Subject: Foldable camera quadcopter for beginners

Hello,

We sell low-priced gadgets through toy and electronics shops. We need a foldable camera quadcopter for first-time pilots, 300,000 a year. It will be flown in living rooms, gardens and parks, in a light breeze, and landed in grass and dust.

Folded, with nothing taken off, it must drop into our pouch, 145 x 95 x 60 mm inside. Open, with propellers turning, it should stay within 300 x 300 mm so that it can be flown indoors. Take-off mass should be 120 g. A clumsy landing may put 8 N on any one foot.

We rate it at 3.7 V and 22 W in hover, for 0.14 hours (a little over eight minutes) per battery. The owner changes the battery without tools and charges it with the Micro-USB B lead we already pack.

The 720p camera is set before take-off, anywhere from level to straight down. The 2.4 GHz handset should reach 80 m and the picture on the phone 25 m in the open. The pilot must be able to tell the front from the back at 20 m at dusk; blue is our colour for the front. We will sell clip-on propeller guards later, so please leave a place for them.

The aircraft with one battery should cost us no more than 11 euros ex works. The factory is a plastic toy maker with hand assembly. Its toolroom accepts at most two side cores in a mould. Our repair desk must be able to change a folding arm without soldering.

Please tell us openly where a target cannot be held.

Kind regards,
Product buying

# The design

## What each rotor must lift

Piece estimates add up to about 137 g: body 45, camera 3, battery 28, four arms with drives at 13 to 14 each, four propellers with wheels and shafts at 2 each. That is over the 120 g asked for, so I size the drives for 34 g a rotor. The other hard case is 8 N on one foot, about six times the weight, at the end of an arm.

## Folding into 145 x 95 x 60 mm

| Question | Chosen | Rejected, and why |
|---|---|---|
| Where do the arms go? | Rear arms fold forward, front arms fold back above them | All at one level, end to end: 2 x (75.3 + 13.2 + 5.3) = 188 mm long |
| Propeller | Two hinged blades, 95 mm across | One piece: laid along a folded front arm it makes the aircraft about 166 mm long |
| Motor position | Lying in the arm, with a crown gear | Upright 20 mm motor: foot, walls, motors and propellers stack to 3 + 2 x (2 + 20 + 6.2) = 59 mm, before any clearance |
| Drive | Brushed, geared 3 to 1 | Direct: 4.7 A a motor. Brushless: four three-phase controllers, against the price |
| Camera tilt | By hand, held by friction | Servo: another motor and driver that the brief does not need |

The front arms' lower edges lie 27.5 mm above the rear ones. The rear arms fold first, because the front legs sweep through their open position. Rotors stand 167 mm apart across and 150 mm along, so the propellers sweep 262 x 245 mm.

## Thrust from one 3.7 V cell

Ideal hover power falls with propeller diameter. At equal efficiency, 65 mm propellers would turn 22 W into 22 x 95/65 = 32 W. Hence 95 mm.

- **Torque:** a rotor needs about 3 mN m in hover. An 8.5 x 20 mm coreless motor that runs free at 55,000 rpm gives 3.7 V / 5,760 rad/s = 0.64 mN m per ampere. Through 36:12 teeth at 88 % that is 1.7 mN m per ampere, so hover takes 1.8 A; I count on 1.85 A.
- **Heat:** 1.85² x 0.33 ohm = 1.1 W per motor. Six vents in the arm lie over a window in the motor's sleeve.
- **Speed:** hover at 9,700 rpm needs about 3.0 V, with the losses in leads and cell included, or 80 % of the pulse width. Full width gives about 11,100 rpm and 34 x (11,100/9,700)² = 45 g, 1.3 times the weight.
- **Cell:** the motors draw 4 x 1.85 x 0.8 = 5.9 A, or 22 W. The boards and lights add up to 0.39 A. The transistor in the motors' common supply wastes (4 x 1.85 A)² x 0.005 ohm x 0.8 = 0.2 W, or 0.06 A. A 1,000 mAh cell must give 0.89 Ah for 0.14 h. The controller keeps each motor to 2.5 A, so the peak is 4 x 2.5 + 0.39 = 10.4 A, within the cell's 25 A and the 12 A of plug and charge board.

The rotor's 2 mm steel shaft runs in two bronze bushes, and its head takes the thrust. Gears, bushes and motor sit in one nylon carrier, so the mesh does not depend on the arm's long shell.

## Arms that stay open and survive a foot landing

Each arm's eye turns on a hollow post of the lower body, with 0.2 mm of play on the diameter. The post is 0.1 mm taller than the eye, so the screw through it pulls the shells together without clamping the arm. The ends of the body's slots are the stops.

Diagonal rotors turn the same way, chosen so that each rotor's drag pushes its arm towards the open stop. An acetal spring ring clicks into grooves in the eye. I estimate 27 mN m of first resistance, against 4 mN m of peak rotor torque.

Arm walls are 1.0 mm for mass, but 2.2 mm at the root, with a gusset round the eye. I estimate that a front root carries 10 N at the leg.

## Battery below the deck, board above

The cell is the heaviest single item, so its cartridge lies on the centreline. It slides in from the tail on two rails, meets a two-pin plug and is held by a latch moulded into its tray. The flight board is screwed on the deck above it, where the arms' plugs can be reached once the top shell is off.

## Camera and nose

The camera head turns on two trunnions. An O-ring of 1 mm cord on each sits in a 0.8 mm gap, and this 20 % squeeze is meant to hold the angle. The 3 g camera, even 10 mm off its axis, turns it with only 0.3 mN m; the rings' grip is still to be measured. Stops on the cradle meet the head's back at level and at 90° down. A blue lens across the nose covers two LEDs.

## Materials and tools for 300,000 a year

At this volume moulds pay for every plastic piece. Walls are mostly 1.0 to 1.2 mm, with draft on the deep ones.

| Pieces | Material | Process |
|---|---|---|
| Shells, belly cover, button, arms, arm covers | ABS | injection moulding |
| Camera cradle, head, back, trunnions | ABS | injection moulding |
| Battery tray and lid | ABS | injection moulding, then ultrasonic welding |
| Nose lens, light guide | blue PC | injection moulding |
| Gear carriers, caps, pinions | PA6 | injection moulding |
| Crown wheels, detent rings | acetal | injection moulding |
| Hubs, hub caps | ABS | injection moulding |
| Blades, two hands | PP | injection moulding |
| Rotor shafts | C10C steel | cold heading, knurled tip, nickel plating |
| Flight, video and nose boards | FR4 | circuit boards |

The lower body uses two side cores for its gills, and the camera cradle and head use two each for their bores. The carrier needs one, for motor and pinion. The crown wheel is gated on its hub, because its rim runs only 0.23 mm from the carrier's wall.

Motors, bushes, O-rings, cell with charge board, camera module, antennas, switch, supply transistor, connectors and 44 tapping screws are bought.

## Wires through a moving hinge

Motor leads run along the arm, are gripped in a web at the root, pass round the hinge bore inside the eye and end in keyed plugs, with a slack loop in the body. The camera's flat cable has a loop for the tilt. The video antenna lies across the nose, about 45 mm from the cell; the control antenna runs from the flight board towards the tail.

## Assembly and repair

1. Build each drive in its carrier, press it into the arm and screw on the cover.
2. Screw the flight board to the deck.
3. Join camera, video board and belly cover on the bench, and screw them under the body.
4. Set in lens, nose board and arms, and plug in the leads.
5. Lower the top shell with its four rings and drive eight screws from below.
6. Fit the propellers, then the battery.

To change an arm, pull the battery, undo the eight screws, lift the top shell, unplug the arm and lift it off its post.

## Check against the brief

| Target | Verdict |
|---|---|
| Pouch 145 x 95 x 60 mm | Met: about 131 x 86 x 51 mm with blades stowed |
| 300 x 300 mm open | Met: 262 x 245 mm |
| 120 g | Missed: about 137 g, estimated. Thinner walls cannot cure it: 17 g is over a quarter of some 60 g of ABS in shells, arms and battery case, and with walls a quarter thinner a front root would carry about 10 x 0.75 = 7.5 N, short of the 8 N landing. Would you accept 137 g? |
| 8 N on a foot | To be tested; 10 N estimated at a front root |
| 3.7 V, 22 W in hover | 3.7 V met. Power missed on paper, and to be tested: 22 W for the motors, up to 1.4 W more for boards and lights, and 0.2 W in the supply transistor. At 137 g the rating must rise before release: would you accept 22 + 1.4 + 0.2 = 23.6 W? |
| 0.14 h | To be tested; takes 89 % of the cell |
| Light breeze | To be tested; thrust is 1.3 times weight at 3.7 V |
| Grass and dust | To be tested; the gears are capped, not sealed |
| Battery without tools, Micro-USB B | Met: thumb latch, and a Micro-USB B socket in the cartridge's front |
| 720p, level to straight down | Range met: 0 to 90°. Holding the angle is to be tested |
| 80 m control, 25 m picture | To be tested |
| Front visible at 20 m | To be tested. The lit blue arrow on the back points to the tail: before release it must be turned round and moulded in another colour |
| Place for guards | Provided: ribs, notch and hooks on each pod; the guard is still to be designed |
| Two side cores at most | Met: two each in lower body, camera cradle and head, and no piece has more |
| Arm change without soldering | Met: eight screws and a keyed plug |
| 11 euros | Not costed, and open until boards, camera, cell, motors and mouldings are quoted; brushed motors, hand tilt and a moulded-in battery latch serve it |

Weak spots that stay open: at rest a drooping rear blade clears its own arm by only about 1.4 mm, and the hinges run plastic on plastic. If blades strike in drop tests, the hub must sit higher; if repeated folding wears the hinges loose, their posts need acetal sleeves.

One I do not accept: with a single transistor between motor and battery, a failed one could start a rotor beside a hand. So the flight board carries a second transistor in the motors' common supply, on only for flight. At full width it drops 4 x 2.4 A x 0.005 ohm = 0.05 V, which costs just under 1 g of thrust a rotor. Only pulling the battery isolates the motors fully.

design.py (build123d, millimetres) builds the pieces and their assembly, and ends with product, the parts list, where each made piece names the folder of its shop programs. Its other words: bodies: what moves as one, the first standing still; joins: how the copies of a body hold; joints: a tree, each at 0 in the pose drawn; stops: copies that meet at the end of a range; couples: gears, screws, belts and cables; followers: pushed along until they touch; cables: drawn only; order: each copy with the way it comes from, and how far; show: about six seconds of the product at work; bends: pressed aside as the other moves; limbs: a latch, tab or flap that bends as part of its piece; yearly: how many are made in a year; spec: the ratings, loads, sizes and flows of such a product; drives: what moves each axis; tools: tool points with their payload; balances: it walks, flies, swims or balances. Part 1 of 3:

FILE: design.py
"""Folding camera quadcopter. The nose points to -y, its left side is +x, and it stands on z = 0."""
import math
from collections import namedtuple
from functools import cache

from build123d import *


DRAFT = 1.0
CORE_DRAFT = 0.75

# Tapping screws: diameter, length, pilot hole, clearance hole, counterbore
Screw = namedtuple("Screw", "d length pilot clear sink")
SHORT = Screw(1.4, 4, 1.1, 1.6, 2.9)
MEDIUM = Screw(1.4, 5, 1.1, 1.6, 2.9)
LONG = Screw(1.7, 8, 1.35, 1.9, 3.6)
HINGE_SCREW = LONG._replace(length=12)
SINK, CUP_D, CUP_H, BOSS_D = 1.2, 4.8, 2.2, 3.0  # a sunk head, the cup round it and the boss behind it

# Rotor pattern and arms. An arm's own x points outward from its rotor, its z up from its lower edge.
ROTOR_X, ROTOR_Y = 83.5, 75
End = namedtuple("End", "way sweep fold floor root_low root_high crest ramp")
FRONT = End(way=-1, sweep=29, fold=118, floor=30.5, root_low=4.2, root_high=9.8, crest=12.5, ramp=-51.5)
REAR = End(way=1, sweep=31.5, fold=121.5, floor=3, root_low=5.2, root_high=12.3, crest=13.4, ramp=-48)
ARM_W, ARM_H, ARM_WALL = 12.5, 12.5, 1.0
EYE, EYE_R, EYE_BORE, EYE_TUBE = (-75, 7), 5.3, 4.3, 6.4
ELBOW = (-63.5, 0)
RAMP_RUN = 5.2
STEP_X, STEP_RUN, STEP_SKEW = -54.5, 1.8, 0.32
LEAD_GATE = (112, 165)  # the leads leave the eye between these angles
LINING_X, LINING_T, ROOT_TOP, WEB_X, WEB_T = -50, 1.2, 1.4, -61, 1.2  # the root's thicker walls run on round the eye
GUSSET_D, GUSSET_T = 14, 2.6  # ties the walls to the eye over the leads' channel
PINCH_Y, PINCH_W, PINCH_H = 3.2, 0.75, 2  # the web's slot grips the leads
POD_R, CROWN_R, CROWN_H, POD_HOLE = 10.5, 9.4, 14.3, 8
SKIRT_X, SKIRT_R, SKIRT_H = 6.2, 7, 7
GUARD_RIB_D, GUARD_RIB_H, GUARD_RIB_ANGLE = 3, 11, 32
GUARD_NOTCH_X, GUARD_NOTCH_W, GUARD_NOTCH_Z = 12.3, 4.6, 4.6
VENT_D, VENT_PITCH, VENT_ROWS, VENT_X = 2.6, 5.2, 4.8, -17.8
EARS, EAR_D, EAR_H, EAR_BOSS_H = [(-10.1, 7.1), (-10.1, -7.1)], 4.6, 3.3, 9
TIP_SCREW = (10.8, 0)
BEAM_SCREW, ROOT_SCREW, ROOT_SINK = (-35.5, 0), (WEB_X, 0), 0.4
COVER_GAP = 0.1
HOOK_X, HOOK_Y, HOOK_W, HOOK_L, HOOK_GAP = -2.6, 5, 2.4, 1.6, 1.2  # two hooks under each pod take a propeller guard
LEG_TOP, LEG_TIP = (5.2, 7.6, 11.5), (4, 4.4, 6.4)  # middle, length along the arm, width across it
FOOT_D = 6

# Hinge posts and detent rings
POST_PLAY, HINGE_PLAY, HINGE_BOSS_D, LAND_D, LAND_RIB_T = 0.2, 0.1, 4, 10.4, 1.2  # post and bore have the same draft
RIDGE_AT, SADDLE_AT, RING_W, RING_T, RING_LIFT = 3.25, 5.5, 2, 0.9, 0.2
RIDGE_FROM, RIDGE_TIP, RIDGE_FLANK, RIDGE_RISE, PRELOAD = 3, 0.5, 50, 0.2, 0.2  # a ridge climbs RIDGE_RISE up its groove's flank
SADDLE_W, SADDLE_H, JAW_T = 1.2, 3, 0.9  # the jaws' tips spring open on the rib's draft
TOE_L, TOE_H = 0.4, 0.3  # the rib bears on the ring's two ends only, and leaves it room to twist

# Rotor drive
MOTOR_D, MOTOR_L, MOTOR_SHAFT_D, MOTOR_SHAFT_L, MOTOR_NOSE_D = 8.5, 20, 1, 5, 3  # coreless motor 8520
MOTOR_X, MOTOR_Z = -9.4, 6.25
MODULE, PINION_TEETH, WHEEL_TEETH, SHIFT, BACKLASH, PRESSURE = 0.4, 12, 36, 0.2, 0.08, 20
PINION_FROM, PINION_L = 0.8, 3.2
PINION_TIP_R, PINION_ROOT_R = (MODULE * (PINION_TEETH / 2 + SHIFT + k) for k in (1, -1.25))
WHEEL_IN, WHEEL_R, WHEEL_Z, WHEEL_T, WHEEL_TOOTH_H = 7.0, 7.9, 9.25, 0.9, 0.88
SEAT_D, SEAT_FLATS, SEAT_Z, SEAT_TOP = 4.2, 3.1, 15.2, 18.2
END_FLOAT, SPARE_BORE = 0.1, 0.5  # the wheel is pressed on against a feeler of END_FLOAT, and its bore is deeper than the shaft goes
BUSH_D, BUSH_L = 4, 2
BUSH_Z = (2, WHEEL_Z - END_FLOAT / 2 - BUSH_L)
SHAFT_D, SHAFT_HEAD_D, SHAFT_HEAD_H, SHAFT_Z, SHAFT_L = 2, 3.4, 0.7, BUSH_Z[0] - END_FLOAT / 2, 11.5
TIP_D, TIP_L, TIP_CONE = 1.7, 2.7, 0.4  # the knurl raises the shaft's tip to 1.8, which passes through the bushes
CARRIER_R, CARRIER_WALL, CARRIER_LOW, CARRIER_HIGH = 9.15, 0.9, 2.3, 10.5
TOWER_D, TOWER_LOW, TOWER_HIGH = 6, ARM_WALL - 0.03, 9.1  # the cover presses the tower, and so the cap against the pod's ledge
SLEEVE_D, SLEEVE_FROM, SLEEVE_TO, PINION_WAY = 10.1, -7.5, -26.4, 6.2
SLEEVE_WINDOW, SLEEVE_WINDOW_W = (-24.2, -11.6), 6.4  # bares the motor under the arm's vents
POD_RIB_ANGLES, POD_RIB_Z = (50, 125, 235, 310), 6.1
CAP_R, CAP_T, CAP_COLLAR_D, CAP_HOLE = 8.95, 1, 7.8, 5.2
CAP_LUG_ANGLES, CAP_LUG_W, CAP_LUG_H = (0, 90, 270), 3, 1.2
PRESS, CRUSH, GLUE_GAP = 0.04, 0.09, 0.1  # tight on the diameter, a crush rib's bite, play of a glued seat
MOTOR_STOP_W, MOTOR_STOP_Z = 2.6, 7.5

# Propeller
PIVOT_X, PIVOT_D, HUB_R, HUB_END_R, HUB_T, HUB_CAP_T, HUB_CAP_SINK = 5, 2, 3.1, 3, 1.1, 1.4, 0.5
ROOT_R, ROOT_T, ROOT_BORE, ROOT_PLAY, BLADE_SWING = 2.3, 1.9, 2.25, 0.1, 97
BLADE_Z = SEAT_Z + HUB_T + ROOT_PLAY + ROOT_T / 2
HUB_CAP_Z = BLADE_Z + ROOT_T / 2 + ROOT_PLAY
# distance from the pivot, leading edge, trailing edge, pitch angle, thickness, edge thickness, camber
BLADE_ROWS = [(3.2, 2.3, -2.3, 0, 1.9, 1.9, 0), (5.5, 3.3, -3.5, 11, 1.6, 1.1, 0.1), (8.5, 5.1, -5.6, 18, 1.3, 0.7, 0.35),
              (12.5, 6.2, -6.9, 19, 1.1, 0.6, 0.6), (18, 6.0, -6.8, 17, 1.0, 0.6, 0.65), (25, 5.2, -6.1, 14.5, 1.0, 0.6, 0.6),
              (31, 4.5, -5.5, 12.5, 0.9, 0.6, 0.5), (37, 3.7, -4.7, 11, 0.9, 0.6, 0.4), (40.5, 3.2, -4.1, 10, 0.85, 0.6, 0.3),
              (42.5, 2.2, -3.0, 10, 0.8, 0.6, 0.15)]
ROTOR_ANGLES = (2, 27, 10, 24)

# Body
WALL, SKIN, TUB_WALL = 1.2, 1.1, 1.0  # the hull, the top shell and the cowl's tub
NOSE_Y, NOSE_CORNER = -76, (30, -70)
COWL_SEAM, WAIST_SEAM, SHOULDER_SEAM, BELLY_Z = 40.5, 28, 15.6, 7
SIDE_DRAFT, SEAM_GAP = 1.5, 0.08
WAIST_X, WAIST_Y, TAPER_Y, TAIL = 19.2, -12.6, 26, (14.2, 46)
TAIL_LEAN = 17
SHOULDER = [(WAIST_X, 13.5), (28.8, 24.5), (28.8, 33.5), (17, 47.5)]
SHOULDER_TOP, SHOULDER_SLOPE, SHOULDER_BLEND = 29, 31, 0.8
SHOULDER_FALL_Y, SHOULDER_FALL = 36, 3  # the top falls toward the tail as far as the battery bay lets it
BELLY_Y, BELLY_WINDOW, BELLY_WINDOW_D = -49.5, (0, -32), 7
# y, crown height, crease (x, z), top of the crease, rise of the lobe, half width, height of the widest line, fullness
BACK_ROWS = [(-77, 44.6, 7.6, 44.9, 46.3, 2.7, 23.0, 39.5, 0.74), (-65, 47.9, 9.8, 47.8, 49.5, 2.0, 25.7, 39.5, 0.75),
             (-53, 49.3, 11.0, 49.0, 50.6, 1.2, 26.9, 39.5, 0.75), (-41, 49.5, 11.6, 49.0, 50.5, 0.8, 27.5, 39.5, 0.74),
             (-29, 48.9, 12.0, 48.4, 49.7, 0.3, 27.7, 39.0, 0.68), (-17, 47.8, 12.3, 47.3, 48.4, -0.3, 27.2, 38.0, 0.58),
             (-5, 46.9, 12.4, 46.4, 47.3, -0.6, 25.5, 36.0, 0.55), (7, 45.8, 12.3, 45.3, 46.2, -0.6, 24.5, 34.0, 0.55),
             (19, 44.5, 12.1, 44.0, 44.9, -0.6, 24.0, 32.0, 0.55), (31, 42.6, 11.7, 42.2, 43.1, -0.6, 24.0, 30.0, 0.55),
             (43, 40.0, 11.0, 39.8, 40.8, -0.6, 24.0, 28.0, 0.55), (55, 36.6, 10.0, 36.5, 37.6, -0.6, 24.0, 26.0, 0.55)]
CREASE_W = 2.2
# y, keel height, lobe (x, z), half width, fullness
CHIN_ROWS = [(-77, 38.0, 15.0, 36.0, 23.0, 0.66), (-65, 30.2, 15.5, 29.2, 25.9, 0.62), (-53, 25.8, 16.0, 25.2, 27.0, 0.62),
             (-41, 24.6, 16.0, 24.2, 27.5, 0.62), (-29, 24.6, 16.0, 24.2, 27.7, 0.62), (-17, 24.6, 16.0, 24.2, 27.3, 0.62),
             (-5, 24.6, 16.0, 24.2, 26.0, 0.62)]
NOTCH_Y, NOTCH_L, NOTCH_X, NOTCH_DEPTH = (-1, 10, 21), 4, 14.2, 2.8
BUTTON_Y, BUTTON_D, BUTTON_NECK, BUTTON_END, BUTTON_SLIT = -15, 8.6, 4, -6.5, 0.4
BUTTON_ROOT, BUTTON_PEGS, STEM_D, STEM_GAP, BUTTON_PRESS = -7.5, [(5.3, -5.5), (-5.3, -5.5)], 2, 0.2, 3
ARROW = [(0, -2.2), (2.3, -4), (2.3, 13.5), (4.2, 13.5), (0, 19)]
GUIDE_PEGS, PEG_D, FLANGE_T, FLANGE_SLOPE = [(4.8, 7), (-4.8, 7)], 1.6, 1.1, 5.7
GILL = [(7.0, 26), (9.0, 27), (12.4, 17.5), (10.2, 17.5)]
GILL_LIP, GILL_LIP_T = [(9, WAIST_SEAM), (12.9, 17), (14.2, 17), (14.2, WAIST_SEAM)], 0.6
LENS_TOP = [(0, 43.8), (4, 43.9), (8, 44.4), (12, 45.9), (16.5, 46.4), (20.4, 44.7), (22.1, COWL_SEAM + 0.3)]
LENS_BOTTOM = [LENS_TOP[-1], (20, 37.6), (15.5, 36.4), (11, 37), (5.5, 38), (0, 38.3)]
LENS_BACK, LENS_WALL, LENS_TAB = -69.6, 1.2, (8, 1.1, 36.2)
LED_X, LED_Z, LED_EYE_D, LED_EYE_DEPTH = 16, 41.6, 6.4, 0.25

# Inside of the body
DECK_LOW, DECK_HIGH, BAY_X, BAY_WALL = 26, 27.1, 15.5, 1.2
NOSE_SCREWS, NOSE_SCREW_Z, PILOT_DEPTH = [(12.5, -65.5), (20.5, -54)], 37, 6
NOSE_BOSS_D, SPIGOT_H = 4, 1  # the top shell's nose bosses enter the lower body's
BELLY_SCREWS = [(11, -44.95), (13.2, 34.4)]
BELLY_END, BELLY_T, KEEPER_T, KEEPER_X = 38.3, 1.1, 1.6, 11.4
RAIL_X, RAIL_T, RAIL_FRONT, RAIL_TOP = 13.4, 1.1, -18, 14.7  # the battery slides on two rails of the belly cover
DECK_WINDOWS = {-3: (22, 17), 28: (18, 27)}  # by their y
BOARD_Y, BOARD_L, BOARD_W, BOARD_T, BOARD_Z = -11.5, 47, 26, 1.0, 29.5
BOARD_SCREWS = [(10.5, -32.5), (10.5, 9.5)]
SWITCH_W, SWITCH_BODY_H, SWITCH_H, SWITCH_TRAVEL = 6, 3.5, 5, 0.25  # tactile switch 6 x 6 x 5
VIDEO_Y, VIDEO_L, VIDEO_W, VIDEO_T, VIDEO_Z = -19, 42, 22, 0.8, 10.6
VIDEO_SCREWS = [(8.5, -25), (-8.5, -25)]
NOSE_BOARD_W, NOSE_BOARD_H, NOSE_BOARD_T = 38, 6.4, 0.8
WIRE_D, MOTOR_WIRE_D, WIRE_HOLE = 0.7, 0.8, 0.8
MOTOR_PLUGS, LIGHT_PLUG, NOSE_PAD_X = {FRONT: (11, -20), REAR: (11, 4.6)}, (5, -32.4), 7  # keyed sockets, Molex PicoBlade
LINK_PLUG, VIDEO_PLUG, FLEX_SOCKET_Y = (-2.5, -32.4), (0, -28), -37
PLUG_PITCH, FLEX_T, FLEX_WAY = 1.25, 0.2, 13.6  # the way passes the 12.5 wide tail of a 24-way cable at 0.5 pitch
BAROMETER_AT, FOAM, FOAM_POCKET = (9.6, -14.8), (4.4, 4, 2.5), (2.9, 2.4, 1.1)
TRANSISTOR_AT, TRANSISTOR = (0, -3), (5, 6, 1)  # in the motors' common supply, over a window of the deck
ANTENNA_AT, ANTENNA_L = (0, 10.3), 31  # a quarter wave at 2.4 GHz
WIFI_AT, WIFI_SLEEVE_D, WIFI_SLEEVE_L, WIFI_WHIP_L = (-15, -59.7, 33), 3, 12, 25  # the video antenna lies across the nose, 45 from the cell
WIFI_MODULE_Y = -7
COAX_D, COAX_SOCKET = 0.8, (-4.5, WIFI_MODULE_Y + 6.1)
PLUG_Y, PLUG_W, PLUG_T, PIN_X, PIN_D, PIN_Z, PIN_LEAD = -24.3, 8, 4, 2, 1, 22.2, 0.6

# Battery
BATTERY_W, BATTERY_FRONT, BATTERY_BACK, BATTERY_LOW, BATTERY_HIGH = 29.8, -22.2, 47.3, 14.8, 25.8
CASE_WALL, CASE_SIDE = 1.0, 1.1  # floor and lid, and the walls between them
CELL_W, CELL_L, CELL_T, CELL_Y = 26, 48, 8, 10.5
LATCH_W, LATCH_T, LATCH_ROOT, LATCH_END, LATCH_SLIT, LATCH_FOOT = 15, 2, 22, 48.3, 1, 4.5  # the tongue lies under the floor's level
BARB_H, BARB_L, LATCH_PRESS, RUNNER_L = 1, 3.6, 6, 30  # two runners keep the tongue's foot from rocking
BARB_ROOM = 0.25  # the barb passes the keeper by this much when the battery is home
PAD_FROM, PAD_Z, LIP_Z = 41, 9.8, 8.2
CASE_LEAD, KEY_X, KEY_H, KEY_L = 0.9, 10.2, 1.1, 10  # the nose's chamfer, and a rib that refuses the battery upside down
CASE_WINDOW_Y, CASE_WINDOW = 4, (15, 20)
CHARGER_L, CHARGER_Z, USB_X, BULKHEAD_T = 6, 19, 9, 1.3

# Camera
TILT_Y, TILT_Z, TILT_RANGE = -57.5, 17.5, 90
HEAD_W, HEAD_H, HEAD_R, HEAD_FRONT, HEAD_BACK, HEAD_WALL = 19.4, 13.8, 2, 10.5, 5, 1.1
BEZEL_W, BEZEL_H, BEZEL_DEPTH, BARREL_D = 14, 9.2, 0.8, 7.6
HEAD_SCREWS = [(6, 3.2), (-6, -3.2)]
SENSOR_W, SENSOR_T, SEAT_RIB_X, SEAT_RIB_H = 8.4, 3, 2.9, 2.6
CHEEK_X, CHEEK_T, CHEEK_R, CHEEK_BLEND = 10, 2.8, 6.2, 0.8
LUG_T, LUG_L = 1.2, 3  # the belly screws clamp two lugs of the cradle
JOURNAL_D, TENON_D, TENON_FLAT, TENON_X = 4.2, 3, 1.1, 7.3
O_RING_BORE, O_RING_CORD, O_RING_SEAT, O_RING_X = 4, 1, 5.8, 12.1  # O-ring 4 x 1, squeezed by a fifth between journal and cheek
TILT_STOP_T = 1.6
NECK_D, KNOB_D, KNOB_X, KNOB_T = 7.6, 9.2, 14.2, 2.6


def tan(degrees):
    return math.tan(math.radians(degrees))


def polar(r, degrees, about=(0, 0)):
    return about[0] + r * math.cos(math.radians(degrees)), about[1] + r * math.sin(math.radians(degrees))


def paired(points):
    """Each point and its twin on the other side."""
    return [(s * x, y) for x, y in points for s in (1, -1)]


def symmetric(half):
    """A whole outline from its +x half."""
    return [*half, *((-x, y) for x, y in reversed(half) if x)]


def rectangle(x0, x1, y0, y1):
    return [(x0, y0), (x1, y0), (x1, y1), (x0, y1)]


def inset(points, by):
    """The polygon with each side moved inward."""
    ring = list(zip(points[-1:] + points[:-1], points, points[1:] + points[:1]))
    turn = math.copysign(1, sum(b[0] * c[1] - c[0] * b[1] for _, b, c in ring))
    moved = []
    for a, b, c in ring:
        m, n = (Vector(p[1] - q[1], q[0] - p[0]).normalized() * turn for p, q in ((a, b), (b, c)))
        moved.append(tuple(Vector(b) + (m + n) * (by / (1 + m.dot(n))))[:2])
    return moved


def flat(outline):
    """A face on the XY plane that looks up, from points or from a sketch."""
    face = Face(Wire.make_polygon(outline)) if isinstance(outline, list) else outline.faces()[0]
    return face if face.normal_at().Z > 0 else -face


def prism(outline, z0, z1, draft=DRAFT):
    """The outline at z0, narrowing toward z1."""
    face, way = flat(outline), Vector(0, 0, abs(z1 - z0))
    if not draft:
        solid = Solid.extrude(face, way)
    elif isinstance(outline, list):
        low, high = ([(x, y, z) for x, y in inset(outline, z * tan(draft))] for z in (0, way.Z))
        sides = [(low[k - 1], low[k], high[k], high[k - 1]) for k in range(len(outline))]
        solid = Solid(Shell([Face(Wire.make_polygon(corners)) for corners in (low, high, *sides)]))
    else:
        solid = Solid.extrude_taper(face, way, draft)
    return Pos(0, 0, z0) * (solid if solid.center().Z * (z1 - z0) > 0 else solid.mirror(Plane.XY))


def block(x0, x1, y0, y1, z0, z1, draft=0):
    return prism(rectangle(x0, x1, y0, y1), z0, z1, draft)


def post(at, d, z0, z1, draft=CORE_DRAFT):
    """A round post or core pin, d across at z1 and growing toward z0."""
    h, plane = abs(z1 - z0), Plane((*at, z0), z_dir=(0, 0, z1 - z0))
    return Solid.make_cone(d / 2 + h * tan(draft), d / 2, h, plane) if draft else Solid.make_cylinder(d / 2, h, plane)


def rod(start, way, d, length):
    return Solid.make_cylinder(d / 2, length, Plane(start, z_dir=way))


def swept(points, way):
    """A polygon in space, pushed along a vector."""
    return Solid.extrude(Face(Wire.make_polygon(points)), way)


def mirrored(solids):
    return [*solids, *(s.mirror(Plane.YZ) for s in solids)]


def tangents(a, ra, b, rb):
    """The four points at which a belt leaves two circles."""
    way, spread = math.degrees(math.atan2(b[1] - a[1], b[0] - a[0])), math.degrees(math.acos((ra - rb) / math.dist(a, b)))
    return [polar(ra, way - spread, a), polar(rb, way - spread, b), polar(rb, way + spread, b), polar(ra, way + spread, a)]


def link(a, ra, b, rb):
    """The outline round two circles."""
    p, q, r, s = tangents(a, ra, b, rb)
    way = math.degrees(math.atan2(b[1] - a[1], b[0] - a[0]))
    return Face(Wire([Edge.make_line(p, q), Edge.make_three_point_arc(q, polar(rb, way, b), r),
                      Edge.make_line(r, s), Edge.make_three_point_arc(s, polar(-ra, way, a), p)]))


# ---------------------------------------------------------------- arms

def arm_place(end, side):
    """Where the arm of that end stands on the left (1) or right (-1)."""
    return Location((side * ROTOR_X, end.way * ROTOR_Y, end.floor), (0, 0, 90 - side * (90 - end.way * end.sweep)))


def arm_point(end, side, x, y, z=0):
    """A point of the arm in the product; the arm's y counts toward its eye."""
    return tuple((arm_place(end, side) * Pos(x, -end.way * side * y, z)).position)


def hinge_at(end, side=1):
    return arm_point(end, side, *EYE)[:2]


def flanks(by=0):
    """The beam's two sides from the pod to the eye: the outer one and the one on the eye's side."""
    half = ARM_W / 2 - by
    elbow_in, eye_in, eye_out, elbow_out = tangents(ELBOW, half, EYE, EYE_R - by)
    corner = lambda p, q, y: (p[0] + (y - p[1]) * (q[0] - p[0]) / (q[1] - p[1]), y)
    return [(0, -half), corner(elbow_out, eye_out, -half), eye_out], [(0, half), corner(elbow_in, eye_in, half), eye_in]


def beam_plan(by):
    outer, inner = flanks(by)
    with BuildSketch() as plan:
        with BuildLine():
            Polyline(*outer)
            TangentArc(outer[2], inner[2], tangent=Vector(outer[2]) - Vector(outer[1]))
            Polyline(*reversed(inner), outer[0])
        make_face()
        fillet(plan.vertices().sort_by_distance(outer[1])[0], ARM_W / 2 - by)
        fillet(plan.vertices().sort_by_distance(inner[1])[0], 4 + by)
    return plan.sketch


def skirt_plan(by):
    return link((1, 0), POD_R - 0.6 - by, (SKIRT_X, 0), SKIRT_R - by)


def under_arm(end, by=0):
    """All that lies below the arm's lower edge, raised by so much."""
    shift = by * 0.4
    line = [(60, by), (end.ramp + shift, by), (end.ramp - RAMP_RUN + shift, end.root_low + by), (-130, end.root_low + by), (-130, -80), (60, -80)]
    return swept([(x, -60, z) for x, z in line], (0, 120, 0))


def over_arm(end, by=0):
    """All that lies above the beam's top, lowered by so much."""
    line = [(20, ARM_H), (-POD_R - 6, ARM_H), (STEP_X + by * 0.5, end.crest), (STEP_X - STEP_RUN + by * 0.5, end.root_high), (-100, end.root_high), (-100, 30), (20, 30)]
    line = [p for p in line if p[0] != -POD_R - 6 or end.crest != ARM_H]
    return swept([(x - 20 * STEP_SKEW, -20, z - by) for x, z in line], (40 * STEP_SKEW, 40, 0))


@cache
def arm_body(end, by=0):
    """The arm as one solid; with a wall's thickness, the room inside it."""
    with BuildPart() as body:
        add(prism(beam_plan(by), 0, 16))
        add(over_arm(end, by), mode=Mode.SUBTRACT)
        with BuildSketch(Plane.XZ):
            with BuildLine():
                rim = POD_R - by - ARM_H * tan(DRAFT)
                Polyline((0, 0), (POD_R - by, 0), (rim, ARM_H + 0.1 - by * 1.1), (CROWN_R - by, ARM_H + 0.1 - by * 1.1),
                         (CROWN_R - by - 0.1, CROWN_H - by), (0, CROWN_H - by), close=True)
            pod = make_face()
            fillet(pod.vertices().group_by(Axis.Y)[-1].sort_by(Axis.X)[-1], 1.2 - by * 0.8)
        revolve(axis=Axis.Z)
        add(prism(skirt_plan(by), 0, SKIRT_H - by))
    return body.part


def arm_vents(z0, z1, d=VENT_D, count=3):
    return [post((VENT_X + (1 - k) * VENT_PITCH, y * VENT_ROWS / 2), d, z0, z1, 0) for k in range(count) for y in (1, -1)]


def arm_notches(end):
    """Gaps in the wall, open downward: for the cover's ears and for the motor's leads."""
    gate = [polar(r, a, EYE) for r, a in ((EYE_TUBE / 2 + 0.6, LEAD_GATE[0]), (EYE_R + 1.5, LEAD_GATE[0]), (EYE_R + 1.5, LEAD_GATE[1]), (EYE_TUBE / 2 + 0.6, LEAD_GATE[1]))]
    ears = [prism(link((x, y), EAR_D / 2 + COVER_GAP + 0.06, (x + 2.6, y * 0.55), 1.9), -1, EAR_H, CORE_DRAFT) for x, y in EARS]
    return [*ears, prism(gate, end.root_low - 1, end.root_low + 2.9, 0)]


def guard_notch():
    return block(GUARD_NOTCH_X, 16, -GUARD_NOTCH_W / 2, GUARD_NOTCH_W / 2, GUARD_NOTCH_Z, 9)


def eye_bore(end):
    return post(EYE, EYE_BORE, 0, end.root_high + HINGE_PLAY)


def detent_wedge(r0, r1, low, high, deeper=0):
    """A radial ridge with its flat tip at low; its groove is deeper, so that the two meet on their flanks."""
    tip, half = (RIDGE_TIP / 2 + h / tan(RIDGE_FLANK) for h in (-deeper, high - low))
    return swept([(r0, -tip, low - deeper), (r0, tip, low - deeper), (r0, half, high), (r0, -half, high)], (r1 - r0, 0, 0))


def root_seat(end):
    """Where the head of the root's screw bears."""
    return end.root_low + ROOT_SINK


def arm_pilots(end):
    return [*(post(at, SHORT.pilot, EAR_H - 1, EAR_H + 4, 0) for at in EARS), post(TIP_SCREW, SHORT.pilot, 1, SKIRT_H - 1, 0),
            post(BEAM_SCREW, SHORT.pilot, 1, CUP_H + 6, 0), post(ROOT_SCREW, SHORT.pilot, 1, root_seat(end) + SHORT.length + 0.5, 0)]


def root_stiffener(end):
    """Thicker walls and top, and a cross web, from the beam to the eye; a channel takes the leads round the bore."""
    low = end.root_low + ARM_WALL
    sector = [EYE, *(polar(2 * EYE_R, angle, EYE) for angle in (0, 60, LEAD_GATE[0], LEAD_GATE[1]))]
    channel = post(EYE, 2 * (EYE_R - ARM_WALL) - 0.2, low - 1, low + PINCH_H, 0) & prism(sector, 0, ARM_H, 0)
    with BuildPart() as stiffener:
        add(block(EYE[0] - EYE_R, LINING_X, -9, 14, end.crest, low, CORE_DRAFT))
        add(prism(beam_plan(ARM_WALL + LINING_T), 0, 16) - over_arm(end, ROOT_TOP), mode=Mode.SUBTRACT)
        add([post(EYE, EYE_TUBE + 1.4, end.root_high, low), post(EYE, GUSSET_D, end.root_high, end.root_high - GUSSET_T)])
        add(block(WEB_X - WEB_T / 2, WEB_X + WEB_T / 2, -9, 9, end.root_high, root_seat(end) + ARM_WALL, CORE_DRAFT))
        add(prism(beam_plan(ARM_WALL / 2), 0, 16), mode=Mode.INTERSECT)
        add([over_arm(end, ARM_WALL / 2), channel, block(WEB_X - 1, WEB_X + 1, PINCH_Y - PINCH_W / 2, PINCH_Y + PINCH_W / 2, low, low + PINCH_H)], mode=Mode.SUBTRACT)
    return stiffener.part


def pod_rib():
    """A crush rib with a lead-in, which follows the gear carrier's draft."""
    r = lambda z: CARRIER_R - (z - MOTOR_Z) * tan(CORE_DRAFT) - CRUSH
    line = [(POD_R - 0.6, ARM_H - 0.7), (r(ARM_H - 0.7), ARM_H - 0.7), (r(POD_RIB_Z + 1), POD_RIB_Z + 1), (POD_R - 0.6, POD_RIB_Z - 1)]
    return swept([(x, -0.5, z) for x, z in line], (0, 1, 0)) - block(0, POD_R, -1, 1, 0, POD_RIB_Z)


def blunt(solid, radius):
    """An upright post with its top edge rounded."""
    return solid.fillet(radius, solid.edges().filter_by(GeomType.CIRCLE).group_by(Axis.Z)[-1])


@cache
def arm_shell(end):
    with BuildPart() as shell:
        add(arm_body(end))
        add([arm_body(end, ARM_WALL), under_arm(end)], mode=Mode.SUBTRACT)
        # sockets for a propeller guard
        for way in (1, -1):
            add(blunt(post(polar(POD_R - 0.6, way * GUARD_RIB_ANGLE), GUARD_RIB_D, SKIRT_H - 0.5, GUARD_RIB_H), 0.4) - post((0, 0), 2 * (POD_R - 0.6), 0, ARM_H, 0))
        add(block(TIP_SCREW[0], 15, -3.3, 3.3, SKIRT_H - 0.5, GUARD_NOTCH_Z - 1, DRAFT) & prism(skirt_plan(0.5), 0, SKIRT_H))
        # stiffener at the root, ribs round the gear carrier, stop behind the motor, screw bosses
        add(root_stiffener(end))
        add([Rot(0, 0, angle) * pod_rib() for angle in POD_RIB_ANGLES])
        back_end = MOTOR_X - MOTOR_L - 0.1
        add(block(back_end - 1.1, back_end, -MOTOR_STOP_W / 2, MOTOR_STOP_W / 2, ARM_H - 0.5, MOTOR_STOP_Z, CORE_DRAFT))
        add([blunt(post(at, BOSS_D, EAR_H, EAR_BOSS_H), 0.7) for at in EARS])
        add(post(TIP_SCREW, BOSS_D, SKIRT_H - 0.5, CUP_H))
        add([post(at, BOSS_D, end.crest, z) - over_arm(end, ARM_WALL / 2) for at, z in ((BEAM_SCREW, CUP_H), (ROOT_SCREW, root_seat(end) + ARM_WALL))])
        add(guard_notch(), mode=Mode.SUBTRACT)
        # the eye's tube dowels the cover; its top has grooves for the open and the folded position
        add(post(EYE, EYE_TUBE, end.root_high - 0.5, end.root_low))
        add(eye_bore(end), mode=Mode.SUBTRACT)
        groove = detent_wedge(RIDGE_FROM - 0.3, RIDGE_AT + RING_W / 2 + 0.3, end.root_high - RIDGE_RISE, end.root_high + 0.1, 0.1)
        add([Pos(EYE) * Rot(0, 0, end.sweep - turn + half) * groove for turn in (0, end.fold) for half in (0, 180)], mode=Mode.SUBTRACT)
        add([*arm_notches(end), *arm_pilots(end)], mode=Mode.SUBTRACT)
        add([post((0, 0), POD_HOLE, ARM_H, CROWN_H + 1, 0), *arm_vents(ARM_H - 2, CROWN_H)], mode=Mode.SUBTRACT)
    return shell.part


def leg(by=0):
    """A front leg; with a wall's thickness, its hollow."""
    rows = [(*LEG_TOP, 0.5 + 2 * by), (*LEG_TIP, -FRONT.floor + by)]
    with BuildPart() as solid:
        for x, length, width, z in rows:
            with BuildSketch(Plane.XY.offset(z)), Locations((x, 0)):
                RectangleRounded(length - 2 * by, width - 2 * by, length * 0.42 - by)
        loft()
        if not by:
            fillet(solid.edges().group_by(Axis.Z)[0], 0.6)
    return solid.part


def foot(by=0):
    return post((0, 0), FOOT_D - 2 * by, 0.5 + 2 * by, -REAR.floor + by, 2)


def cover_sinks(end):
    """Counterbores for the heads; the one at the tip is open to the edge."""
    return [post(BEAM_SCREW, SHORT.sink, -1, SINK, 0), post(ROOT_SCREW, SHORT.sink, -1, root_seat(end), 0), *(post(at, SHORT.sink, -1, EAR_H - 1.1, 0) for at in EARS),
            prism(link(TIP_SCREW, SHORT.sink / 2, (TIP_SCREW[0] + 2, 0), SHORT.sink / 2), 0, SINK, 0)]


def hook_windows():
    """Through these the mould forms the tops of the hooks' lips."""
    return [block(HOOK_X - HOOK_L - 0.5, HOOK_X, y - HOOK_W / 2 - 0.2, y + HOOK_W / 2 + 0.2, 2, -HOOK_GAP) for y in (HOOK_Y, -HOOK_Y)]


@cache
def arm_cover(end):
    stand, edge = leg if end is FRONT else foot, ARM_WALL + COVER_GAP
    with BuildPart() as cover:
        add([prism(beam_plan(edge), 0, 8), prism(skirt_plan(edge), 0, 8), post((0, 0), 2 * (POD_R - edge) - 0.1, 0, 2, DRAFT)])
        add(under_arm(end, ARM_WALL), mode=Mode.INTERSECT)
        add(under_arm(end), mode=Mode.SUBTRACT)
        add([post(at, EAR_D - 0.06, 0, EAR_H) for at in EARS])
        add([post(BEAM_SCREW, CUP_D, 0.5, CUP_H), post(ROOT_SCREW, CUP_D, end.root_low + 0.5, root_seat(end) + ARM_WALL)])
        add(post(TIP_SCREW, CUP_D, 0.5, CUP_H) & prism(skirt_plan(edge), 0, 8))
        add([stand(), *(block(HOOK_X - HOOK_L, HOOK_X + ARM_WALL, y - HOOK_W / 2, y + HOOK_W / 2, 0.5, -HOOK_GAP - ARM_WALL) for y in (HOOK_Y, -HOOK_Y))])
        add([stand(ARM_WALL), *cover_sinks(end), *hook_windows()], mode=Mode.SUBTRACT)
        add([post(at, SHORT.clear, -1, ARM_H, 0) for at in (*EARS, TIP_SCREW, BEAM_SCREW, ROOT_SCREW)], mode=Mode.SUBTRACT)
        add([post(EYE, EYE_TUBE + 0.06, 0, ARM_H, 0), *(Pos(-3, 0) * v for v in arm_vents(-1, 2, 2, 2))], mode=Mode.SUBTRACT)
    return cover.part


def other_hand(piece):
    with BuildPart() as twin:
        add(piece)
        mirror(about=Plane.XZ, mode=Mode.REPLACE)
    return twin.part


def make_front_left_arm():
    return arm_shell(FRONT)


def make_front_right_arm():
    return other_hand(arm_shell(FRONT))


def make_rear_left_arm():
    return other_hand(arm_shell(REAR))


def make_rear_right_arm():
    return arm_shell(REAR)


def make_front_left_cover():
    return arm_cover(FRONT)


def make_front_right_cover():
    return other_hand(arm_cover(FRONT))


def make_rear_left_cover():
    return other_hand(arm_cover(REAR))


def make_rear_right_cover():
    return arm_cover(REAR)


def make_detent_ring():
    """An oval wave spring: two pairs of jaws grip the top shell's rib, and two ridges between them press into the eye's grooves."""
    with BuildPart() as ring:
        with BuildSketch():
            Ellipse(RIDGE_AT + RING_W / 2, SADDLE_AT + RING_W / 2)
            Ellipse(RIDGE_AT - RING_W / 2, SADDLE_AT - RING_W / 2, mode=Mode.SUBTRACT)
        extrude(amount=RING_T)
        with BuildSketch(Plane.XY.offset(RING_T)), GridLocations(SADDLE_W + JAW_T, 2 * SADDLE_AT - 0.9, 2, 2):
            Rectangle(JAW_T, 1.2)
        extrude(amount=SADDLE_H)
        ridge = detent_wedge(RIDGE_FROM, RIDGE_AT + RING_W / 2 - 0.1, -RING_LIFT - RIDGE_RISE - PRELOAD, 0)
        add([Rot(0, 0, turn) * ridge for turn in (0, 180)])
    return ring.part


# ---------------------------------------------------------------- rotor drive

def ribbed_seat(start, way, d, length):
    """A tight bore with three crush ribs, which grip however the moulding shrinks."""
    plane = Plane(start, z_dir=way)
    ribs = [rod(plane.from_local_coords(polar(d / 2 - CRUSH + 0.5, angle)), way, 1, length) for angle in (60, 180, 300)]
    return rod(start, way, d - PRESS, length) - ribs


def motor_way():
    """The room for motor and pinion in the carrier."""
    start = (MOTOR_X, 0, MOTOR_Z)
    return ribbed_seat(start, (-1, 0, 0), MOTOR_D, 40).fuse(rod(start, (1, 0, 0), PINION_WAY, 2.4))


def carrier_room():
    return post((0, 0), 2 * (CARRIER_R - CARRIER_WALL) - 0.2, ARM_H, CARRIER_LOW + CARRIER_WALL)


def cap_lugs(r, play=0, z=0):
    """Lugs under the cap, or their notches in the carrier's rim."""
    lug = block(CARRIER_R - CARRIER_WALL - 3 * play, r, -(CAP_LUG_W + play) / 2, (CAP_LUG_W + play) / 2, z + 0.3, z - CAP_LUG_H - play, DRAFT)
    return [Rot(0, 0, angle) * lug for angle in CAP_LUG_ANGLES]


def make_gear_carrier():
    with BuildPart() as carrier:
        add([post((0, 0), 2 * (CARRIER_R - abs(z - MOTOR_Z) * tan(CORE_DRAFT)), MOTOR_Z, z) for z in (CARRIER_LOW, CARRIER_HIGH)])
        with BuildSketch(Plane.YZ.offset(SLEEVE_FROM)), Locations((0, MOTOR_Z)):
            Circle(SLEEVE_D / 2)
        extrude(amount=SLEEVE_TO - SLEEVE_FROM)
        add([carrier_room(), motor_way()], mode=Mode.SUBTRACT)
        add([post((0, 0), TOWER_D, CARRIER_LOW + 0.5, z) for z in (TOWER_LOW, TOWER_HIGH)])
        # seats of the two bushes, with a shoulder between them
        add([ribbed_seat((0, 0, 0), (0, 0, 1), BUSH_D, BUSH_Z[0] + BUSH_L), ribbed_seat((0, 0, BUSH_Z[1]), (0, 0, 1), BUSH_D, 2 * BUSH_L),
             post((0, 0), SHAFT_D + 0.8, 0, ARM_H, 0)], mode=Mode.SUBTRACT)
        add([*(block(*SLEEVE_WINDOW, -SLEEVE_WINDOW_W / 2, SLEEVE_WINDOW_W / 2, z, MOTOR_Z, CORE_DRAFT) for z in (0, ARM_H)),
             *cap_lugs(POD_R, GLUE_GAP, CARRIER_HIGH)], mode=Mode.SUBTRACT)
    return carrier.part


def make_carrier_cap():
    with BuildPart() as cap:
        with BuildSketch():
            Circle(CAP_R)
            with Locations((SLEEVE_FROM + 0.1, 0)):
                Rectangle(4, 20, align=(Align.MAX, Align.CENTER), mode=Mode.SUBTRACT)
        extrude(amount=CAP_T)
        add(cap_lugs(CAP_R))
        with BuildSketch(Plane.XY.offset(CAP_T)):
            Circle(CAP_COLLAR_D / 2)
        extrude(amount=CROWN_H - CARRIER_HIGH - CAP_T - 0.4, taper=DRAFT)
        Hole(CAP_HOLE / 2)
    return cap.part


def pinion_half_tooth(r):
    """Half the angle, in radians, that a pinion tooth takes up at radius r."""
    involute = lambda a: math.tan(a) - a
    base = MODULE * PINION_TEETH / 2 * math.cos(math.radians(PRESSURE))
    return (math.pi / 2 + 2 * SHIFT * tan(PRESSURE)) / PINION_TEETH + involute(math.radians(PRESSURE)) - involute(math.acos(min(base / r, 1)))


def make_pinion():
    radii = [PINION_ROOT_R + (PINION_TIP_R - PINION_ROOT_R) * k / 4 for k in range(5)]
    with BuildPart() as pinion:
        with BuildSketch():
            with BuildLine():
                for k in range(PINION_TEETH):
                    middle, pitch = k * 360 / PINION_TEETH, 360 / PINION_TEETH
                    up, down = ([polar(r, middle + way * math.degrees(pinion_half_tooth(r))) for r in radii] for way in (-1, 1))
                    Spline(*up)
                    Line(up[-1], down[-1])
                    Spline(*reversed(down))
                    Line(down[0], polar(radii[0], middle + pitch - math.degrees(pinion_half_tooth(radii[0]))))
            make_face()
            Circle((MOTOR_SHAFT_D - PRESS) / 2, mode=Mode.SUBTRACT)
        extrude(amount=PINION_L)
    return pinion.part


def crown_tooth_section(r):
    """At each radius a crown tooth is the rack tooth that rolls with the pinion at that speed."""
    rolling = r * PINION_TEETH / WHEEL_TEETH
    slope = math.tan(math.acos(MODULE * WHEEL_TEETH / 2 * math.cos(math.radians(PRESSURE)) / r))
    half = lambda z: math.pi * r / WHEEL_TEETH - rolling * pinion_half_tooth(rolling) - BACKLASH / 2 + (z - MOTOR_Z - rolling) * slope
    tip, root = WHEEL_Z - WHEEL_TOOTH_H, WHEEL_Z
    return Wire.make_polygon([(r, -half(tip), tip), (r, half(tip), tip), (r, half(root), root), (r, -half(root), root)])


def make_crown_wheel():
    tooth = Solid.make_loft([crown_tooth_section(WHEEL_IN), crown_tooth_section(WHEEL_R)], ruled=True)
    with BuildPart() as wheel:
        with BuildSketch(Plane.XY.offset(WHEEL_Z)):
            Circle(WHEEL_R + 0.1)
        extrude(amount=WHEEL_T)
        add([Rot(0, 0, (k + 0.5) * 360 / WHEEL_TEETH) * tooth for k in range(WHEEL_TEETH)])
        add(post((0, 0), SEAT_D + 0.1, WHEEL_Z + WHEEL_T, SEAT_Z))
        with BuildSketch(Plane.XY.offset(SEAT_Z)):
            Circle(SEAT_D / 2)
            Rectangle(SEAT_FLATS, SEAT_D + 1, mode=Mode.INTERSECT)
        extrude(amount=SEAT_TOP - SEAT_Z, taper=CORE_DRAFT)
        floor = SHAFT_Z + SHAFT_L + SPARE_BORE
        add([post((0, 0), d, WHEEL_Z, z, 0) for d, z in ((SHAFT_D - PRESS, floor - TIP_L - TIP_CONE), (TIP_D - PRESS, floor), (MEDIUM.pilot, SEAT_TOP))], mode=Mode.SUBTRACT)
    return wheel.part


def shank_profile():
    """From under the head: the journal, a cone, and the thinner tip that is knurled."""
    r, tip, step = (SHAFT_D - PRESS) / 2, TIP_D / 2, SHAFT_L - TIP_L
    return [(r, 0), (r, step - TIP_CONE), (tip, step), (tip, SHAFT_L - 0.3), (tip - 0.2, SHAFT_L), (0, SHAFT_L)]


def make_rotor_shaft():
    with BuildPart() as shaft:
        with BuildSketch(Plane.XZ):
            Polygon((0, -SHAFT_HEAD_H), (SHAFT_HEAD_D / 2, -SHAFT_HEAD_H), (SHAFT_HEAD_D / 2, 0), *shank_profile(), align=None)
        revolve(axis=Axis.Z)
    return shaft.part


def make_bush():
    with BuildPart() as bush:
        Cylinder(BUSH_D / 2, BUSH_L, align=(Align.CENTER, Align.CENTER, Align.MIN))
        chamfer(bush.edges().filter_by(GeomType.CIRCLE), 0.2)
        Hole(SHAFT_D / 2)
    return bush.part


def make_motor_can():
    with BuildPart() as can:
        Cylinder(MOTOR_D / 2, MOTOR_L, align=(Align.CENTER, Align.CENTER, Align.MAX))
        fillet(can.edges().group_by(Axis.Z)[-1], 0.4)
        with Locations((0, 0, 0.2)):
            Cylinder(MOTOR_NOSE_D / 2, 0.6)
        with Locations((0, 0, 0.5)):
            Hole(MOTOR_SHAFT_D / 2 + 0.03, MOTOR_L - 1.5)
    return can.part


def make_motor_shaft():
    with BuildPart() as shaft:
        with Locations((0, 0, MOTOR_SHAFT_L)):
            Cylinder(MOTOR_SHAFT_D / 2, MOTOR_SHAFT_L + MOTOR_L - 3, align=(Align.CENTER, Align.CENTER, Align.MAX))
        chamfer(shaft.edges().group_by(Axis.Z)[-1], 0.1)
    return shaft.part


# ---------------------------------------------------------------- propeller

def hub_plan():
    with BuildSketch() as plan:
        add([link((0, 0), HUB_R, (x, 0), HUB_END_R) for x in (PIVOT_X, -PIVOT_X)])
    return plan.sketch


def make_propeller_hub():
    with BuildPart() as hub:
        extrude(hub_plan(), HUB_T, dir=(0, 0, 1))
        with BuildSketch(Plane.XY.offset(HUB_T)):
            RectangleRounded(2 * (PIVOT_X - ROOT_R - 0.15), 2 * HUB_R - 0.4, 2)
        extrude(amount=HUB_CAP_Z - SEAT_Z - HUB_T)
        add([post((x, 0), PIVOT_D, HUB_T, HUB_CAP_Z + HUB_CAP_T - SEAT_Z - 0.2) for x in (PIVOT_X, -PIVOT_X)])
        with BuildSketch():
            Circle(SEAT_D / 2 + 0.05)
            Rectangle(SEAT_FLATS + 0.1, SEAT_D + 1, mode=Mode.INTERSECT)
        extrude(amount=HUB_CAP_Z - SEAT_Z, taper=CORE_DRAFT, mode=Mode.SUBTRACT)
    return hub.part


def make_hub_cap():
    with BuildPart() as cap:
        extrude(hub_plan(), HUB_CAP_T, dir=(0, 0, 1))
        fillet(cap.edges().group_by(Axis.Z)[-1], 0.4)
        with Locations((0, 0, HUB_CAP_T)):
            CounterBoreHole(MEDIUM.clear / 2, MEDIUM.sink / 2, HUB_CAP_SINK)
        with Locations((PIVOT_X, 0), (-PIVOT_X, 0)):
            Hole(PIVOT_D / 2 + 0.05)
    return cap.part


def blade_line(row):
    """Trailing edge, middle and leading edge of a blade's camber line."""
    x, lead, trail, pitch, _, _, camber = row
    return [Vector(x, y, y * tan(pitch) + rise) for y, rise in ((trail, 0), ((lead + trail) / 2, camber), (lead, 0))]


def blade_section(row):
    ups = [Vector(0, 0, t / 2) for t in (row[5], row[4], row[5])]
    top, bottom = ([p + up * way for p, up in zip(blade_line(row), ups)] for way in (1, -1))
    return Wire([Edge.make_spline(top), Edge.make_line(top[2], bottom[2]), Edge.make_spline(bottom[::-1]), Edge.make_line(bottom[0], top[0])])


@cache
def make_blade_a():
    """Turns anticlockwise, seen from above."""
    with BuildPart() as blade:
        with BuildSketch():
            Circle(ROOT_R)
            Rectangle(BLADE_ROWS[0][0], 2 * ROOT_R, align=(Align.MIN, Align.CENTER))
            Circle(ROOT_BORE / 2, mode=Mode.SUBTRACT)
        extrude(amount=ROOT_T / 2, both=True)
        add(Solid.make_loft([blade_section(row) for row in BLADE_ROWS]))
    return blade.part


def make_blade_b():
    return other_hand(make_blade_a())


# ---------------------------------------------------------------- body

def back_section(row, by):
    """Across the back: a sunk middle band, a crease and a lobe on each side."""
    y, crown, x1, z1, z2, rise, half, widest, full = row
    at = lambda x, z: Vector(x, y, z)
    foot, brow, side = at(x1 + by * 0.3, z1 - by), at(x1 + CREASE_W + by * 0.3, z2 - by * 1.05), at(half - by, widest)
    lobe = [brow, at(brow.X + full * (side.X - brow.X), brow.Z + rise), at(side.X, widest + full * (brow.Z + rise - widest)), side]
    other = lambda p: at(-p.X, p.Z)
    return Wire([Edge.make_spline([other(foot), at(0, crown - by), foot]), Edge.make_line(foot, brow), Edge.make_bezier(*lobe),
                 Edge.make_line(side, at(side.X, 0)), Edge.make_line(at(side.X, 0), at(-side.X, 0)), Edge.make_line(at(-side.X, 0), other(side)),
                 Edge.make_bezier(*map(other, reversed(lobe))), Edge.make_line(other(brow), other(foot))])


def chin_section(row, by):
    """Across the underside of the cowl."""
    y, keel, x1, z1, half, full = row
    at, up = lambda x, z: Vector(x, y, z), by * (1.25 if y < -60 else 1.05)
    low, side = at(x1, z1 + up), at(half - by, COWL_SEAM + 1)
    lobe = [low, at(x1 + full * (side.X - x1), low.Z), at(side.X, side.Z - full * (side.Z - low.Z)), side]
    other = lambda p: at(-p.X, p.Z)
    return Wire([Edge.make_spline([other(low), at(0, keel + up), low], [Vector(1, 0, 0)] * 2), Edge.make_bezier(*lobe),
                 Edge.make_line(side, other(side)), Edge.make_bezier(*map(other, reversed(lobe)))])


@cache
def back(by=0):
    return Solid.make_loft([back_section(row, by) for row in BACK_ROWS])


@cache
def chin(by=0):
    return Solid.make_loft([chin_section(row, by) for row in CHIN_ROWS])


def body_plan(by, rear):
    """The round nose and the cowl's slanted ends, followed by the points of rear."""
    wide = NOSE_CORNER[0] + 3
    half = [NOSE_CORNER, (wide, WAIST_Y - wide + WAIST_X), (WAIST_X, WAIST_Y), *rear]
    points = inset(symmetric(half), by)
    return Face(Wire([*Wire.make_polygon(points, close=False).edges(), Edge.make_three_point_arc(points[-1], (0, NOSE_Y + by), points[0])]))


def seam_inset(z):
    """The plans are given at the waist's seam; the draft narrows them above and below it."""
    return abs(z - WAIST_SEAM) * tan(SIDE_DRAFT)


def shoulder_plan():
    (x, y), (far_x, far_y) = SHOULDER[:2]
    return symmetric([(x - 1.2, y - 1.2 * (far_y - y) / (far_x - x)), *SHOULDER[1:]])


@cache
def shoulders(by=0):
    """The top shell's part of the two rear hinge housings."""
    with BuildPart() as solid:
        add(prism(inset(shoulder_plan(), by), SHOULDER_SEAM, SHOULDER_TOP - by, SIDE_DRAFT))
        x, z = WAIST_X - by * 0.3, SHOULDER_TOP - by
        add(mirrored([swept([(x - 2, 0, z + 2 * tan(SHOULDER_SLOPE)), (x + 15, 0, z - 15 * tan(SHOULDER_SLOPE)), (x + 15, 0, z + 5)], (0, 60, 0))]), mode=Mode.SUBTRACT)
        y = SHOULDER_FALL_Y
        add(swept([(-30, y, z), (-30, y + 15, z - 15 * tan(SHOULDER_FALL)), (-30, y + 15, z + 5), (-30, y, z + 5)], (60, 0, 0)), mode=Mode.SUBTRACT)
        if not by:
            fillet([e for e in solid.edges() if abs(e.center().X) > WAIST_X + 1.5 and e.center().Z > SHOULDER_SEAM + 1], SHOULDER_BLEND)
    return solid.part

@cache
def top_body(by=0):
    """The top shell as one solid; with a wall's thickness, the room inside it."""
    with BuildPart() as body:
        plan = body_plan(by, [(WAIST_X, TAPER_Y), TAIL])
        add(prism(plan, WAIST_SEAM, 56, SIDE_DRAFT))
        if by:
            add(prism(plan, WAIST_SEAM, DECK_LOW, 0))
        y = TAIL[1] - by * 1.05 - 0.1
        add(swept([(-30, y, SHOULDER_TOP), (-30, y - 25 * tan(TAIL_LEAN), SHOULDER_TOP + 25), (-30, y + 5, SHOULDER_TOP + 25), (-30, y + 5, SHOULDER_TOP)], (60, 0, 0)), mode=Mode.SUBTRACT)
        add(back(by), mode=Mode.INTERSECT)
        add(shoulders(by))
    return body.part


def below_top_shell(gap=0):
    """All that lies below the stepped seam between the shells."""
    line = [(-130, COWL_SEAM), (WAIST_Y, COWL_SEAM), (WAIST_Y + 0.5, WAIST_SEAM), (SHOULDER[0][1] - 0.2, WAIST_SEAM),
            (SHOULDER[0][1] + 0.3, SHOULDER_SEAM), (100, SHOULDER_SEAM), (100, -40), (-130, -40)]
    return swept([(-80, y - gap, z) for y, z in line], (160, 0, 0))


def bay_clearance():
    """Where the lower body's battery bay stands inside the top shell."""
    x = BAY_X + BAY_WALL + 0.2
    y, wide = SHOULDER[0][1], WAIST_X - WALL + 0.1
    return block(-x, x, y - 2, 56, SHOULDER_SEAM - 1, DECK_HIGH + 0.15, DRAFT) + block(-wide, wide, y - 3, y + 1.5, SHOULDER_SEAM - 1, WAIST_SEAM + 0.5, CORE_DRAFT)


def lens_outline(by=0):
    """The nose's window, on a plane whose y is the product's z."""
    half = [*LENS_TOP, *LENS_BOTTOM[1:]]
    return Face(Wire([Edge.make_spline(inset(symmetric(half), by), periodic=True)]))


def lens_prism(by, y0, y1, draft=0):
    """The window's outline at y1, narrowing toward y0."""
    return Solid.make_loft([Pos(0, y) * (Plane.XZ * lens_outline(by + (y1 - y) * tan(draft)).outer_wire()) for y in (y0, y1)], ruled=True)


def back_height(y):
    """Height of the middle of the back."""
    a, b = next((a, b) for a, b in zip(BACK_ROWS, BACK_ROWS[1:]) if y <= b[0])
    return a[1] + (b[1] - a[1]) * (y - a[0]) / (b[0] - a[0])


def button_plan(grow=0):
    with BuildSketch() as plan, Locations((0, BUTTON_Y)):
        Circle(BUTTON_D / 2 + grow)
        Rectangle(BUTTON_NECK + 2 * grow, BUTTON_END - BUTTON_Y + grow / 8, align=(Align.CENTER, Align.MIN))
    return plan.sketch


def tail_notches(by=0):
    """Three pockets in each upper edge of the tail; with a wall's thickness, the walls behind them."""
    return mirrored([block(NOTCH_X - by, 24, y - NOTCH_L / 2 - by, y + NOTCH_L / 2 + by, back_height(y) + 2, back_height(y) - NOTCH_DEPTH - by, 2) for y in NOTCH_Y])


def top_openings():
    """Cut from above: the tail's notches, the light strip and the button's place."""
    return [*tail_notches(), prism(symmetric(ARROW), 42.5, 50, 0), prism(button_plan(BUTTON_SLIT), 44.5, 51, 0)]


def hinge_post(at, d, z0, z1):
    """A post with a lead-in at its tip."""
    solid = post(at, d, z0, z1)
    return solid.chamfer(0.3, None, [solid.edges().filter_by(GeomType.CIRCLE).sort_by_distance((*at, z1))[0]])


def ring_z(end):
    return end.floor + end.root_high + RING_LIFT


def seat_z(end):
    return end.floor + end.root_low - HINGE_PLAY


def hinge_screw_z(end):
    """Where the head of a hinge's screw bears."""
    return seat_z(FRONT) - WALL if end is FRONT else BELLY_Z


def post_top(end):
    """The lower body's post runs through the whole eye, and the top shell's boss stands on it."""
    return end.floor + end.root_high + HINGE_PLAY


def guide_plane():
    """The plane on which the flanges of light guide and button lie."""
    return Plane((0, GUIDE_PEGS[0][1], back_height(GUIDE_PEGS[0][1]) - SKIN - 0.35), x_dir=(1, 0, 0), z_dir=(0, tan(FLANGE_SLOPE), 1))


def flange_z(y):
    return guide_plane().origin.Z - (y - GUIDE_PEGS[0][1]) * tan(FLANGE_SLOPE)


@cache
def make_top_shell():
    with BuildPart() as inside:
        for end in (FRONT, REAR):
            x, y = hinge_at(end)
            add(post((x, y), HINGE_BOSS_D, 54, post_top(end)))
            # a rib bears on the detent ring with two toes; its tongue centres the ring and keeps the eye down
            tip, top = SADDLE_AT + RING_W / 2, ring_z(end) + RING_T
            rib, tongue = (block(x - SADDLE_W / 2 - 0.2, x + SADDLE_W / 2 + 0.2, y - reach, y + reach, top + 14, z, 0.8)
                           for reach, z in ((tip + 0.2, top), (tip - RING_W - 0.15, post_top(end))))
            add(rib - block(x - SADDLE_W, x + SADDLE_W, y - tip + TOE_L, y + tip - TOE_L, top, top + TOE_H, DRAFT))
            add(tongue)
        add([hinge_post(at, NOSE_BOSS_D, 54, COWL_SEAM - SPIGOT_H) for at in NOSE_SCREWS])
        add(block(3, 4.2, LENS_BACK + 0.1, LENS_BACK + 4, 47, LED_Z + NOSE_BOARD_H / 2 + 0.1))
        add([post(at, PEG_D, 47, flange_z(at[1]) - FLANGE_T - 0.5, 0) for at in (GUIDE_PEGS[0], BUTTON_PEGS[0])])
        mirror(about=Plane.YZ)
        add(tail_notches(SKIN))
        add(top_body(SKIN / 2) + block(-30, 30, 20, 40, 0, SHOULDER_SEAM + 1), mode=Mode.INTERSECT)
    with BuildPart() as shell:
        add(top_body())
        add(top_body(SKIN), mode=Mode.SUBTRACT)
        add([below_top_shell(), bay_clearance(), lens_prism(0, NOSE_Y - 1, LENS_BACK + 0.1)], mode=Mode.SUBTRACT)
        add(inside.part)
        add(top_openings(), mode=Mode.SUBTRACT)
        mouths = [*((hinge_at(end), post_top(end)) for end in (FRONT, REAR)), *((at, COWL_SEAM - SPIGOT_H) for at in NOSE_SCREWS)]
        add(mirrored([post(at, LONG.pilot - 0.08, z - 0.1, z + PILOT_DEPTH) for at, z in mouths]), mode=Mode.SUBTRACT)
    return shell.part


def make_light_guide():
    with BuildPart() as guide:
        add(prism(inset(symmetric(ARROW), 0.1), 40, 50, 0))
        add(back(), mode=Mode.INTERSECT)
        split(bisect_by=guide_plane().offset(-0.5), keep=Keep.TOP)
        with BuildSketch(guide_plane()):
            RectangleRounded(6.4, 24, 1)
            with Locations((0, 4)):
                RectangleRounded(13.4, 18, 2)
        extrude(amount=FLANGE_T, dir=(0, 0, -1))
        add([post(at, PEG_D + GLUE_GAP, 40, 50, 0) for at in GUIDE_PEGS], mode=Mode.SUBTRACT)
    return guide.part


def make_power_button():
    """A key on a springy neck, with a stem down to the switch and a foot on two pegs of the top shell."""
    with BuildSketch() as foot_plan:
        with Locations((0, BUTTON_ROOT + 0.1)):
            Rectangle(2 * BUTTON_PEGS[0][0], 2.2, align=(Align.CENTER, Align.MIN))
        with Locations(BUTTON_PEGS):
            Circle(PEG_D / 2 + 1)
    with BuildPart() as foot:
        extrude(Pos(0, 0, 40) * foot_plan.sketch, 10, dir=(0, 0, 1))
        split(bisect_by=guide_plane(), keep=Keep.BOTTOM)
        split(bisect_by=guide_plane().offset(-FLANGE_T), keep=Keep.TOP)
    with BuildPart() as button:
        add(prism(button_plan(), 40, 50, 0))
        add(back(), mode=Mode.INTERSECT)
        split(bisect_by=guide_plane(), keep=Keep.TOP)
        add([foot.part, post((0, BUTTON_Y), STEM_D, flange_z(BUTTON_Y) + 0.4, BOARD_Z + BOARD_T + SWITCH_H + STEM_GAP)])
        add([post(at, PEG_D + GLUE_GAP, 40, 50, 0) for at in BUTTON_PEGS], mode=Mode.SUBTRACT)
    return button.part


def lens_hollow(by=LENS_WALL):
    return lens_prism(by + 0.05, NOSE_Y, LENS_BACK + 1, DRAFT) & prism(body_plan(seam_inset(COWL_SEAM) + by + 0.1, []), 30, 52, 0)


def make_nose_lens():
    with BuildPart() as lens:
        add(lens_prism(0.05, NOSE_Y - 1, LENS_BACK, DRAFT))
        add(prism(body_plan(seam_inset(COWL_SEAM) + 0.1, []), 30, 52, 0), mode=Mode.INTERSECT)
        add(lens_hollow(), mode=Mode.SUBTRACT)
        face = prism(body_plan(seam_inset(COWL_SEAM) + 0.1 + LED_EYE_DEPTH, []), 30, 52, 0)
        add([rod((x, LENS_BACK, LED_Z), (0, -1, 0), LED_EYE_D, 10) - face for x in (LED_X, -LED_X)], mode=Mode.SUBTRACT)
        width, thick, low = LENS_TAB
        add(block(-width / 2, width / 2, LENS_BACK - thick, LENS_BACK, low, LENS_BOTTOM[-1][1] + 0.6))
    return lens.part
